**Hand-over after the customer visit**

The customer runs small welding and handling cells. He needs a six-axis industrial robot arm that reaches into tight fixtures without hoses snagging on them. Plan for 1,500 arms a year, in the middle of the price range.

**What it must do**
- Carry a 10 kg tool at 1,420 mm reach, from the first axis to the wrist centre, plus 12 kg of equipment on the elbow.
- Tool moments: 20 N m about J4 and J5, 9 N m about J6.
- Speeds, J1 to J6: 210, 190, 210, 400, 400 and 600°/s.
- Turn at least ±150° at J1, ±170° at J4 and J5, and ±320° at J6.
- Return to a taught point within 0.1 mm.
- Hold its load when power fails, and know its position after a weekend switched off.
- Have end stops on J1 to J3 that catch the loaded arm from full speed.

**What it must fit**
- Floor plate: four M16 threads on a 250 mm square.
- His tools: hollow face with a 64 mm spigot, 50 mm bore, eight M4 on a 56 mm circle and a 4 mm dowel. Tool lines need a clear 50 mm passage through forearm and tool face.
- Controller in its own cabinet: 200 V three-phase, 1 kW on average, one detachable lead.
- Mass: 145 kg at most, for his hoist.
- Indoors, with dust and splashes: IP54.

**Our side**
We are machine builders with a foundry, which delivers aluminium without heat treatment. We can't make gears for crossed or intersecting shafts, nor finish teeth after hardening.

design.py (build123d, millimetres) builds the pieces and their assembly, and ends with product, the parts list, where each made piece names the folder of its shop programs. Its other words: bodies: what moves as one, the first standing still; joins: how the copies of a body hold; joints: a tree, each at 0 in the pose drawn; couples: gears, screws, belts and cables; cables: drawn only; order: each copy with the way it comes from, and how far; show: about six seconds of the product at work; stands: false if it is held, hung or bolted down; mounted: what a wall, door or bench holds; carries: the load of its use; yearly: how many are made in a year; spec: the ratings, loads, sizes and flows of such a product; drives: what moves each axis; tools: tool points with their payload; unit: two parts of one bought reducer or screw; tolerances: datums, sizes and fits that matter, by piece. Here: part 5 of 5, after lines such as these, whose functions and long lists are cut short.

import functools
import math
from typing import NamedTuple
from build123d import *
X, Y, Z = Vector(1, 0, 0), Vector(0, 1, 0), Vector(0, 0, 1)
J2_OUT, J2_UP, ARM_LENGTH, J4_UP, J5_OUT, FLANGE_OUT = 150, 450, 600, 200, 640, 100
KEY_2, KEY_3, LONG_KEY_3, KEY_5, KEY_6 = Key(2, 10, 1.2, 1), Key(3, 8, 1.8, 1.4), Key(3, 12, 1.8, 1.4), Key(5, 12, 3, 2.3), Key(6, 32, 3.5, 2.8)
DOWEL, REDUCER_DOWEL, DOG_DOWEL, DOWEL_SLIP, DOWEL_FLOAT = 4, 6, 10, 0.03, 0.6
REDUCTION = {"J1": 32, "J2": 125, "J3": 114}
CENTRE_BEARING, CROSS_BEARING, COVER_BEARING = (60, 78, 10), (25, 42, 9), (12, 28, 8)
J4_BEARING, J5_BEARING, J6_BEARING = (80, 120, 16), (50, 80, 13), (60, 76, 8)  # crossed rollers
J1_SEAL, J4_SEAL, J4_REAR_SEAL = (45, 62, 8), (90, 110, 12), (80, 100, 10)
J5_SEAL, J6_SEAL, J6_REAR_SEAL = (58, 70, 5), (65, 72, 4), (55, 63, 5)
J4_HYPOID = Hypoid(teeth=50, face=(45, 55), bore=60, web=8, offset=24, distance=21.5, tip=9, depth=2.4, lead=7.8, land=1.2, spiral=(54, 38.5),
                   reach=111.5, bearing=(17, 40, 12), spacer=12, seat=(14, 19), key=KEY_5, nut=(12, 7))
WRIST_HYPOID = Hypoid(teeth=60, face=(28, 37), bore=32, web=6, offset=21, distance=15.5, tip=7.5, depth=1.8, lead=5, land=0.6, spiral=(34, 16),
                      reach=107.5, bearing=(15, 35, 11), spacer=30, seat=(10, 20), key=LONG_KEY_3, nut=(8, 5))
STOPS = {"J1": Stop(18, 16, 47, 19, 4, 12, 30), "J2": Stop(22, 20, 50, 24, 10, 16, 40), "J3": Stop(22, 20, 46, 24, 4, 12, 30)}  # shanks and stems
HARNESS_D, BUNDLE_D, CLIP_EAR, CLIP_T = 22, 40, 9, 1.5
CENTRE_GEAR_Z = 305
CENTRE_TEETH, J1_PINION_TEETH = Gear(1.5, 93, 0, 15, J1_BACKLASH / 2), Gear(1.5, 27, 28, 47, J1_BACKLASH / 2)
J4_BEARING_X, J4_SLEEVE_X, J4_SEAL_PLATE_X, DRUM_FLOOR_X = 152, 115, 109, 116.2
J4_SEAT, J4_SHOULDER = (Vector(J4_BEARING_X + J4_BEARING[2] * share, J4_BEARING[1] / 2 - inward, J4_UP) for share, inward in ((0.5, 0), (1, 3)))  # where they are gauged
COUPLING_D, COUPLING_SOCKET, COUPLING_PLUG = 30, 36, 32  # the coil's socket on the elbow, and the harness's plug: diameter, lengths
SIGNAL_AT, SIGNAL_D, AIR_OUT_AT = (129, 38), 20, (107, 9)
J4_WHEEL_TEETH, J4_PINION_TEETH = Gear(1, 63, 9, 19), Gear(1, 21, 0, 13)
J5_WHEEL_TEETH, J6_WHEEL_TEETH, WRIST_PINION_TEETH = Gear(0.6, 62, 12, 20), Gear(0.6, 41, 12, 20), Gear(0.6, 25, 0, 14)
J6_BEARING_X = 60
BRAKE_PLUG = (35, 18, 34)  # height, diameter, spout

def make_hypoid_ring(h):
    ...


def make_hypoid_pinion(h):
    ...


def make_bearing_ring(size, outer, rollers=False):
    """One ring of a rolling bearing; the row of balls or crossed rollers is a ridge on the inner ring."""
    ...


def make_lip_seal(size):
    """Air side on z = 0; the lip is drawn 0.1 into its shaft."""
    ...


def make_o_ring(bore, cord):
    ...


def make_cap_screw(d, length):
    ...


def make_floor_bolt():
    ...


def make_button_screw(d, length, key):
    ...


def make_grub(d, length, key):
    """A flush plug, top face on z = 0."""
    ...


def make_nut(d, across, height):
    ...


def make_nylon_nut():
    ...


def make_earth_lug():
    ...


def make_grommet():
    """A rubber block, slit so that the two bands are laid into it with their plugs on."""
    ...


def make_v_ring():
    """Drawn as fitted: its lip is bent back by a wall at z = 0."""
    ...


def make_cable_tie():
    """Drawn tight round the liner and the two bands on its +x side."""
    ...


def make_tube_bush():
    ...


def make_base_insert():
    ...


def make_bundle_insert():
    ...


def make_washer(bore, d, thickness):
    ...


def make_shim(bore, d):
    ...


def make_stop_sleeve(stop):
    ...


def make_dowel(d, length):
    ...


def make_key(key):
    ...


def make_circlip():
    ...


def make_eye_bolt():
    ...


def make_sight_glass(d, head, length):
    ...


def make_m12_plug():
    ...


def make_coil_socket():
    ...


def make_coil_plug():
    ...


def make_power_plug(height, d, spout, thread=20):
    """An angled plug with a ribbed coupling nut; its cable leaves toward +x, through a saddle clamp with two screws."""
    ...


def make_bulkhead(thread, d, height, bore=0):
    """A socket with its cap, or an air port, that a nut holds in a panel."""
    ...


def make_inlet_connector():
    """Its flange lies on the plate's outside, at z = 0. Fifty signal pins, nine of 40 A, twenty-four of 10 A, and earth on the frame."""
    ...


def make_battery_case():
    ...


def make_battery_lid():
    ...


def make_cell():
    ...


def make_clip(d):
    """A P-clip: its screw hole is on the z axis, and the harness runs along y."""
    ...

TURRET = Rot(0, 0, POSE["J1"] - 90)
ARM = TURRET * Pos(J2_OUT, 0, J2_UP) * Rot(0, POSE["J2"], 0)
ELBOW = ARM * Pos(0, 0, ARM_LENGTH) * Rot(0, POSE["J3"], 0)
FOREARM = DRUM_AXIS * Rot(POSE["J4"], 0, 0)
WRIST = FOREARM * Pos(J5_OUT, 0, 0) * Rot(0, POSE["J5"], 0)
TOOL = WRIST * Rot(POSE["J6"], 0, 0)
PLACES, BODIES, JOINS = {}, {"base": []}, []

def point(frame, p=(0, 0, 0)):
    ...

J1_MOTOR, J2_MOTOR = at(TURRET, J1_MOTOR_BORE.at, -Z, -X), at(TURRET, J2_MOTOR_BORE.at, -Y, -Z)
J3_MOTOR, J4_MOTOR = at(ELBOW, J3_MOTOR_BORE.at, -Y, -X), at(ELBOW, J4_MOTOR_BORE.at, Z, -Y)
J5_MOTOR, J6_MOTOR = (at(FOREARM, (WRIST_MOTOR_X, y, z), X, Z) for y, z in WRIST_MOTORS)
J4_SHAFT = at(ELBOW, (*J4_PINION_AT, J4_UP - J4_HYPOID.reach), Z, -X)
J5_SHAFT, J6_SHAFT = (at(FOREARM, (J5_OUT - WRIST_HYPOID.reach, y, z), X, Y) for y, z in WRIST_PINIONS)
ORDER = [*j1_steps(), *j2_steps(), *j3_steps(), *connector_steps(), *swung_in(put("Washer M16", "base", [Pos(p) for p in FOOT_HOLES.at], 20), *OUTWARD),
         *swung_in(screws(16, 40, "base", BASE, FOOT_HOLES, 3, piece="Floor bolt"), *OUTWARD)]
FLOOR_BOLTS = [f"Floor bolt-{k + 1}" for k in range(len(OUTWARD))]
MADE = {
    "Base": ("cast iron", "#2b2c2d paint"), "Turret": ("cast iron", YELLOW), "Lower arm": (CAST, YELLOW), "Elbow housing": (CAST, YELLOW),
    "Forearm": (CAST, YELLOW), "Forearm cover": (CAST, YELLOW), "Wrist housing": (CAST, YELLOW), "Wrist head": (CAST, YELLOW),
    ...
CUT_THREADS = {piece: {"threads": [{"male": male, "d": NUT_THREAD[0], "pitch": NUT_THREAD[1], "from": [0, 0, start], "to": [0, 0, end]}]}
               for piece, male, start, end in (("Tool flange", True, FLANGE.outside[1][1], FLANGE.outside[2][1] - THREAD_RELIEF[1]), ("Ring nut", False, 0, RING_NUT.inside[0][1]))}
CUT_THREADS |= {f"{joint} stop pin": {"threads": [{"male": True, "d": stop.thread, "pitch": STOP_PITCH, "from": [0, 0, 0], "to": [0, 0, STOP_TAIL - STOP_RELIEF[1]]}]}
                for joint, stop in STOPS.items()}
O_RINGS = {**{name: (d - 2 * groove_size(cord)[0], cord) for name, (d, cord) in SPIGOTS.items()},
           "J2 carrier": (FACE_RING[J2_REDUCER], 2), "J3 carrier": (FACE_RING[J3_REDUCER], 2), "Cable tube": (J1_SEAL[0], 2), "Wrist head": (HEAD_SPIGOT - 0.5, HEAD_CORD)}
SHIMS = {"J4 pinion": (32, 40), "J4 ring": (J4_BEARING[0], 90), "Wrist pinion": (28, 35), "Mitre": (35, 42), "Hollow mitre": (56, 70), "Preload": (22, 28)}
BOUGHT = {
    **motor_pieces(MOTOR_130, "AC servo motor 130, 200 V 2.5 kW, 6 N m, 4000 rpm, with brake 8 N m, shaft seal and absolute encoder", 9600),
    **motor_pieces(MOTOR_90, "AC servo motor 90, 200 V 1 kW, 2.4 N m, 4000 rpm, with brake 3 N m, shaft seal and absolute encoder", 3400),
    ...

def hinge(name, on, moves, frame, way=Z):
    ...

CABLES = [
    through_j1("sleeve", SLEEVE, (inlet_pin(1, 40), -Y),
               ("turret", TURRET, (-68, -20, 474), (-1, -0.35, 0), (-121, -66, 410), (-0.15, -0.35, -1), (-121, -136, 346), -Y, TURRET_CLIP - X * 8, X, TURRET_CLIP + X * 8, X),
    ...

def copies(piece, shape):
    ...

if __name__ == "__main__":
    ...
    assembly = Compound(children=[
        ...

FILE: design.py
        *copies("J4 hypoid pinion", make_hypoid_pinion(J4_HYPOID)),  # J4 hypoid pinion
        *copies("Wrist hypoid ring", make_hypoid_ring(WRIST_HYPOID)),  # Wrist hypoid ring
        *copies("Wrist hypoid pinion", make_hypoid_pinion(WRIST_HYPOID)),  # Wrist hypoid pinion
        *copies("Centre bearing outer ring", make_bearing_ring(CENTRE_BEARING, True)),  # Centre bearing outer ring
        *copies("Centre bearing inner ring", make_bearing_ring(CENTRE_BEARING, False)),  # Centre bearing inner ring
        *copies("J4 bearing outer ring", make_bearing_ring(J4_BEARING, True, True)),  # J4 bearing outer ring
        *copies("J4 bearing inner ring", make_bearing_ring(J4_BEARING, False, True)),  # J4 bearing inner ring
        *copies("J5 bearing outer ring", make_bearing_ring(J5_BEARING, True, True)),  # J5 bearing outer ring
        *copies("J5 bearing inner ring", make_bearing_ring(J5_BEARING, False, True)),  # J5 bearing inner ring
        *copies("J6 bearing outer ring", make_bearing_ring(J6_BEARING, True, True)),  # J6 bearing outer ring
        *copies("J6 bearing inner ring", make_bearing_ring(J6_BEARING, False, True)),  # J6 bearing inner ring
        *copies("J4 pinion bearing outer ring", make_bearing_ring(J4_HYPOID.bearing, True)),  # J4 pinion bearing outer ring
        *copies("J4 pinion bearing inner ring", make_bearing_ring(J4_HYPOID.bearing, False)),  # J4 pinion bearing inner ring
        *copies("Wrist pinion bearing outer ring", make_bearing_ring(WRIST_HYPOID.bearing, True)),  # Wrist pinion bearing outer ring
        *copies("Wrist pinion bearing inner ring", make_bearing_ring(WRIST_HYPOID.bearing, False)),  # Wrist pinion bearing inner ring
        *copies("Cross shaft bearing outer ring", make_bearing_ring(CROSS_BEARING, True)),  # Cross shaft bearing outer ring
        *copies("Cross shaft bearing inner ring", make_bearing_ring(CROSS_BEARING, False)),  # Cross shaft bearing inner ring
        *copies("Cover bearing outer ring", make_bearing_ring(COVER_BEARING, True)),  # Cover bearing outer ring
        *copies("Cover bearing inner ring", make_bearing_ring(COVER_BEARING, False)),  # Cover bearing inner ring
        *copies("J1 lip seal", make_lip_seal(J1_SEAL)),  # J1 lip seal
        *copies("J4 lip seal", make_lip_seal(J4_SEAL)),  # J4 lip seal
        *copies("J4 rear lip seal", make_lip_seal(J4_REAR_SEAL)),  # J4 rear lip seal
        *copies("J5 lip seal", make_lip_seal(J5_SEAL)),  # J5 lip seal
        *copies("J6 lip seal", make_lip_seal(J6_SEAL)),  # J6 lip seal
        *copies("J6 rear lip seal", make_lip_seal(J6_REAR_SEAL)),  # J6 rear lip seal
        *copies("J1 O-ring", make_o_ring(*O_RINGS["J1"])),  # J1 O-ring
        *copies("J2 O-ring", make_o_ring(*O_RINGS["J2"])),  # J2 O-ring
        *copies("J3 O-ring", make_o_ring(*O_RINGS["J3"])),  # J3 O-ring
        *copies("Motor 130 O-ring", make_o_ring(*O_RINGS["Motor 130"])),  # Motor 130 O-ring
        *copies("Motor 90 O-ring", make_o_ring(*O_RINGS["Motor 90"])),  # Motor 90 O-ring
        *copies("Motor 60 O-ring", make_o_ring(*O_RINGS["Motor 60"])),  # Motor 60 O-ring
        *copies("Motor 40 O-ring", make_o_ring(*O_RINGS["Motor 40"])),  # Motor 40 O-ring
        *copies("J4 O-ring", make_o_ring(*O_RINGS["J4"])),  # J4 O-ring
        *copies("Wrist cover O-ring", make_o_ring(*O_RINGS["Wrist cover"])),  # Wrist cover O-ring
        *copies("Wrist head O-ring", make_o_ring(*O_RINGS["Wrist head"])),  # Wrist head O-ring
        *copies("J2 carrier O-ring", make_o_ring(*O_RINGS["J2 carrier"])),  # J2 carrier O-ring
        *copies("J3 carrier O-ring", make_o_ring(*O_RINGS["J3 carrier"])),  # J3 carrier O-ring
        *copies("Cable tube O-ring", make_o_ring(*O_RINGS["Cable tube"])),  # Cable tube O-ring
        *copies("J4 pinion shim", make_shim(*SHIMS["J4 pinion"])),  # J4 pinion shim
        *copies("J4 ring shim", make_shim(*SHIMS["J4 ring"])),  # J4 ring shim
        *copies("Wrist pinion shim", make_shim(*SHIMS["Wrist pinion"])),  # Wrist pinion shim
        *copies("Mitre shim", make_shim(*SHIMS["Mitre"])),  # Mitre shim
        *copies("Hollow mitre shim", make_shim(*SHIMS["Hollow mitre"])),  # Hollow mitre shim
        *copies("Preload shim", make_shim(*SHIMS["Preload"])),  # Preload shim
        *copies("Key 2x10", make_key(KEY_2)),  # Key 2x10
        *copies("Key 3x12", make_key(LONG_KEY_3)),  # Key 3x12
        *copies("Key 3x8", make_key(KEY_3)),  # Key 3x8
        *copies("Key 5x12", make_key(KEY_5)),  # Key 5x12
        *copies("Key 6x32", make_key(KEY_6)),  # Key 6x32
        *copies("Floor bolt", make_floor_bolt()),  # Floor bolt
        *copies("Washer M16", make_washer(17, 30, 3)),  # Washer M16
        *copies("Button screw M4x8", make_button_screw(4, 8, 2.5)),  # Button screw M4x8
        *copies("Nut M4", make_nut(4, 7, 3.2)),  # Nut M4
        *copies("Nut M6", make_nut(6, 10, 5.2)),  # Nut M6
        *copies("Thin nut M8", make_nut(8, 13, 4)),  # Thin nut M8
        *copies("Thin nut M12", make_nut(12, 18, 6)),  # Thin nut M12
        *copies("Dowel 4x10", make_dowel(DOWEL, 10)),  # Dowel 4x10
        *copies("Dowel 4x12", make_dowel(DOWEL, 12)),  # Dowel 4x12
        *copies("Dowel 6x16", make_dowel(REDUCER_DOWEL, 16)),  # Dowel 6x16
        *copies("Dowel 10x20", make_dowel(DOG_DOWEL, 20)),  # Dowel 10x20
        *copies("Washer M4", make_washer(4.3, 12, 1)),  # Washer M4
        *copies("Washer M8", make_washer(8.4, 23, 4)),  # Washer M8
        *copies("Washer M3", make_washer(3.2, 12, 1)),  # Washer M3
        *copies("Nylon-insert nut M6", make_nylon_nut()),  # Nylon-insert nut M6
        *copies("Serrated washer M6", make_washer(6.4, 11, 0.7)),  # Serrated washer M6
        *copies("Seal washer", make_washer(4.2, 7.9, 1)),  # Seal washer
        *copies("Earth lug", make_earth_lug()),  # Earth lug
        *copies("Earth screw", make_cap_screw(6, 10)),  # Earth screw
        *copies("Grommet", make_grommet()),  # Grommet
        *copies("V-ring", make_v_ring()),  # V-ring
        *copies("Cable tie", make_cable_tie()),  # Cable tie
        *copies("Tube bush", make_tube_bush()),  # Tube bush
        *copies("Bundle insert", make_bundle_insert()),  # Bundle insert
        *copies("Base insert", make_base_insert()),  # Base insert
        *copies("Circlip", make_circlip()),  # Circlip
        *copies("Lubricant plug", make_grub(10, 6, 5)),  # Lubricant plug
        *copies("Oil sight glass", make_sight_glass(16, 22, 9)),  # Oil sight glass
        *copies("Wrist sight glass", make_sight_glass(10, 14, 6)),  # Wrist sight glass
        *copies("Stop sleeve", make_stop_sleeve(STOPS["J1"])),  # Stop sleeve
        *copies("J2 stop sleeve", make_stop_sleeve(STOPS["J2"])),  # J2 stop sleeve
        *copies("Eye bolt", make_eye_bolt()),  # Eye bolt
        *copies("Harness clip", make_clip(HARNESS_D)),  # Harness clip
        *copies("Bundle clip", make_clip(BUNDLE_D)),  # Bundle clip
        *copies("Coupling clip", make_clip(COUPLING_D)),  # Coupling clip
        *copies("Coil socket", make_coil_socket()),  # Coil socket
        *copies("Coil plug", make_coil_plug()),  # Coil plug
        *copies("Encoder plug", make_m12_plug()),  # Encoder plug
        *copies("M12 power plug", make_m12_plug()),  # M12 power plug
        *copies("Large power plug", make_power_plug(36, 28, 39)),  # Large power plug
        *copies("Small power plug", make_power_plug(14, 22, 31)),  # Small power plug
        *copies("Brake plug", make_power_plug(*BRAKE_PLUG, 12)),  # Brake plug
        *copies("Signal socket", make_bulkhead(SIGNAL_D, 33, 18)),  # Signal socket
        *copies("Air port", make_bulkhead(12, 20, 20, 12)),  # Air port
        *copies("Lock nut M20", make_nut(20, 24, 3)),  # Lock nut M20
        *copies("Lock nut M12", make_nut(12, 16, 3)),  # Lock nut M12
        *copies("Inlet connector", make_inlet_connector()),  # Inlet connector
        *copies("Battery case", make_battery_case()),  # Battery case
        *copies("Battery lid", make_battery_lid()),  # Battery lid
        *copies("Cell", make_cell()),  # Cell
        *copies("Cap screw M3x8", make_cap_screw(3, 8)),  # Cap screw M3x8
        *copies("Cap screw M3x12", make_cap_screw(3, 12)),  # Cap screw M3x12
        *copies("Cap screw M3x20", make_cap_screw(3, 20)),  # Cap screw M3x20
        *copies("Cap screw M3x30", make_cap_screw(3, 30)),  # Cap screw M3x30
        *copies("Cap screw M4x8", make_cap_screw(4, 8)),  # Cap screw M4x8
        *copies("Cap screw M4x10", make_cap_screw(4, 10)),  # Cap screw M4x10
        *copies("Cap screw M4x12", make_cap_screw(4, 12)),  # Cap screw M4x12
        *copies("Cap screw M4x16", make_cap_screw(4, 16)),  # Cap screw M4x16
        *copies("Cap screw M4x20", make_cap_screw(4, 20)),  # Cap screw M4x20
        *copies("Cap screw M5x16", make_cap_screw(5, 16)),  # Cap screw M5x16
        *copies("Cap screw M5x20", make_cap_screw(5, 20)),  # Cap screw M5x20
        *copies("Cap screw M5x25", make_cap_screw(5, 25)),  # Cap screw M5x25
        *copies("Cap screw M5x70", make_cap_screw(5, 70)),  # Cap screw M5x70
        *copies("Cap screw M6x8", make_cap_screw(6, 8)),  # Cap screw M6x8
        *copies("Cap screw M6x12", make_cap_screw(6, 12)),  # Cap screw M6x12
        *copies("Cap screw M6x16", make_cap_screw(6, 16)),  # Cap screw M6x16
        *copies("Cap screw M6x20", make_cap_screw(6, 20)),  # Cap screw M6x20
        *copies("Cap screw M6x30", make_cap_screw(6, 30)),  # Cap screw M6x30
        *copies("Cap screw M6x100", make_cap_screw(6, 100)),  # Cap screw M6x100
        *copies("Cap screw M8x20", make_cap_screw(8, 20)),  # Cap screw M8x20
        *copies("Cap screw M8x25", make_cap_screw(8, 25)),  # Cap screw M8x25
        *copies("Cap screw M8x35", make_cap_screw(8, 35)),  # Cap screw M8x35
        *copies("Cap screw M8x55", make_cap_screw(8, 55)),  # Cap screw M8x55
        *copies("Cap screw M10x16", make_cap_screw(10, 16)),  # Cap screw M10x16
        *copies("Cap screw M10x25", make_cap_screw(10, 25)),  # Cap screw M10x25
        *copies("Cap screw M10x30", make_cap_screw(10, 30)),  # Cap screw M10x30
        *copies("Cap screw M10x35", make_cap_screw(10, 35)),  # Cap screw M10x35
        *copies("Cap screw M10x55", make_cap_screw(10, 55)),  # Cap screw M10x55
    ])

product = {
    "name": "Six-axis industrial robot arm, hollow wrist, 10 kg, 1420 mm",
    "yearly": 1500,
    "pieces": {**{piece: {"folder": piece.lower().replace(" ", "_"), "material": material, "finish": finish, **CUT_THREADS.get(piece, {})} for piece, (material, finish) in MADE.items()}, **BOUGHT},
    "bodies": BODIES,
    "joins": JOINS,  # a lip seal's rim is 0.2 over its bore as sold, and is drawn at the bore's size
    "joints": [
        hinge("J1", "base", "turret", TURRET), hinge("J2", "turret", "lower arm", ARM, Y), hinge("J3", "lower arm", "elbow", ELBOW, Y),
        hinge("J4", "elbow", "forearm", FOREARM * Pos(J4_BEARING_X, 0, 0), X), hinge("J5", "forearm", "wrist", WRIST, Y), hinge("J6", "wrist", "flange", TOOL * Pos(J6_BEARING_X, 0, 0), X),
        hinge("centre gear", "turret", "centre gear", Pos(0, 0, CENTRE_GEAR_Z)), hinge("J1 rotor", "turret", "J1 rotor", J1_MOTOR, -Z),
        hinge("J2 rotor", "turret", "J2 rotor", J2_MOTOR, -Z), hinge("J3 rotor", "elbow", "J3 rotor", J3_MOTOR),
        hinge("J4 pinion shaft", "elbow", "J4 pinion shaft", J4_SHAFT), hinge("J4 rotor", "elbow", "J4 rotor", J4_MOTOR),
        hinge("J5 pinion shaft", "forearm", "J5 pinion shaft", J5_SHAFT), hinge("J5 rotor", "forearm", "J5 rotor", J5_MOTOR),
        hinge("cross shaft", "wrist", "cross shaft", WRIST, -Y),
        hinge("J6 pinion shaft", "forearm", "J6 pinion shaft", J6_SHAFT), hinge("J6 rotor", "forearm", "J6 rotor", J6_MOTOR),
    ],
    "couples": [
        {"follows": "centre gear", "drive": "J1", "ratio": REDUCTION["J1"], "between": ["J1 sun gear-1", "J1 reducer case-1"], "unit": True},
        {"follows": "J1 rotor", "drive": "centre gear", "ratio": -CENTRE_TEETH.teeth / J1_PINION_TEETH.teeth, "between": ["J1 pinion-1", "Centre gear-1"]},
        {"follows": "J2 rotor", "drive": "J2", "ratio": -REDUCTION["J2"], "between": ["J2 input gear-1", "J2 reducer case-1"], "unit": True},
        {"follows": "J3 rotor", "drive": "J3", "ratio": -REDUCTION["J3"], "between": ["J3 input gear-1", "J3 reducer carrier-1"], "unit": True},
        {"follows": "J4 pinion shaft", "drive": "J4", "ratio": J4_HYPOID.ratio, "between": ["J4 hypoid pinion-1", "J4 hypoid ring-1"]},
        {"follows": "J4 rotor", "drive": "J4 pinion shaft", "ratio": -J4_WHEEL_TEETH.teeth / J4_PINION_TEETH.teeth, "between": ["J4 motor pinion-1", "J4 spur gear-1"]},
        {"follows": "J5 pinion shaft", "drive": "J5", "ratio": WRIST_HYPOID.ratio, "between": ["Wrist hypoid pinion-1", "Wrist hypoid ring-1"]},
        {"follows": "J5 rotor", "drive": "J5 pinion shaft", "ratio": -J5_WHEEL_TEETH.teeth / WRIST_PINION_TEETH.teeth, "between": ["Wrist motor pinion-2", "J5 spur gear-1"]},
        {"follows": "cross shaft", "drive": "J6", "ratio": -1, "between": ["Mitre gear-1", "Hollow mitre gear-1"]},
        {"follows": "J6 pinion shaft", "drive": "cross shaft", "ratio": WRIST_HYPOID.ratio, "between": ["Wrist hypoid pinion-2", "Wrist hypoid ring-2"]},
        {"follows": "J6 rotor", "drive": "J6 pinion shaft", "ratio": -J6_WHEEL_TEETH.teeth / WRIST_PINION_TEETH.teeth, "between": ["Wrist motor pinion-1", "J6 spur gear-1"]},
    ],
    "drives": [
        {"joint": "J1", "by": ["Motor 130 stator-1", "Motor 130 rotor-1"], "rated": 490, "peak": 900, "speed": 210, "brake": True},
        {"joint": "J2", "by": ["Motor 130 stator-2", "Motor 130 rotor-2"], "rated": 600, "peak": 1400, "speed": 190, "brake": True},
        {"joint": "J3", "by": ["Motor 90 stator-1", "Motor 90 rotor-1"], "rated": 215, "peak": 500, "speed": 210, "brake": True},
        {"joint": "J4", "by": ["Motor 60 stator-1", "Motor 60 rotor-1"], "rated": 44, "peak": 110, "speed": 400, "brake": True},
        {"joint": "J5", "by": ["Motor 40 stator-2", "Motor 40 rotor-2"], "rated": 34, "peak": 70, "speed": 400, "brake": True},
        {"joint": "J6", "by": ["Motor 40 stator-1", "Motor 40 rotor-1"], "rated": 12, "peak": 28, "speed": 600, "brake": True, "with": "J5"},
    ],
    "tools": [{"on": "Tool flange-1", "at": point(TOOL, (FLANGE_OUT, 0, 0)), "payload_kg": 10}],
    # Rails, from the controller's cabinet through the inlet connector. The cabinet fuses each; its two-channel stop circuit cuts the amplifiers, and all brakes close.
    #   protective earth on 6 mm2 to the base's earth screw, by leads of their own to the connector plate and the lower arm, and through each motor's cable to the link that carries it
    #   200 V three-phase, one amplifier an axis: J1 and J2 30 A peak (10 A lasting) on 1.5 mm2, J3 16 A on 1 mm2, J4 6 A and J5, J6 4 A on 0.5 mm2, each with earth
    #   24 V 4 A from the brake output: a pair in each motor's power cable, which branches to the brake's own plug at J1 and J2
    #   5 V 2 A from the amplifiers' feedback inputs: the six encoders, on shielded pairs; 6 V from the four cells keeps their counts
    #   24 V 1 A from the I/O board: eight inputs and eight outputs at the signal socket; air at 5 bar to the air port
    # In the inlet, the phases of J1 to J3 take the nine 40 A poles; those of J4 to J6 and the six brake pairs 21 of the 10 A poles; encoders and signals 42 of the 50.
    # J1 and J2 have a power and an encoder cable of their own. The grey sleeve carries the rest to the elbow, where it branches:
    #   a power cable (three phases, earth, brake pair) and an encoder cable to each of J3 to J6, the signal cable and the air tube.
    # These ten, none over 7 mm, lie loose in the fabric sleeve and bend each by itself; it is drawn as one cable
    # Those of J5 and J6 end at the coupling on the elbow, 12 poles for power and 16 for the encoders; the coil's flat cables go on from there.
    "cables": CABLES,
    "tolerances": {"Elbow housing": {"general": "ISO 2768-mK", "datums": [list(J4_SHOULDER), list(J4_SEAT)],
                                     "features": [{"at": list(J4_SEAT), "size": "H7", "ra": 0.8}]}},
    "order": ORDER,
    "show": [
        {"move": {"J1": 10, "J2": 62, "J3": -12, "J5": 5}, "seconds": 1.3},
        {"move": {"J1": 50, "J2": 14, "J3": -22, "J5": 50, "J6": 120}, "seconds": 1},
        {"move": {"J1": 140, "J2": 55, "J3": -40, "J4": 90, "J5": 30, "J6": 360}, "seconds": 1.4},
        {"move": {"J1": 90, "J2": 25, "J3": -70, "J4": -100, "J5": -100, "J6": 0}, "seconds": 1.3},
        {"move": {"J1": 0, "J2": 0, "J3": 0, "J4": 0, "J5": 0, "J6": 0}, "seconds": 1.2},
    ],
    "stands": False,
    "mounted": ["Base-1", *FLOOR_BOLTS],  # the bolts go 21 into a floor plate, and are drawn down to its face
    "carries": [{"on": ["Tool flange-1"], "newtons": 98}, {"on": ["Elbow housing-1"], "newtons": 118}],
    "spec": {"grams": 130000, "volts": 200, "watts": 1000, "ip": 54},
}
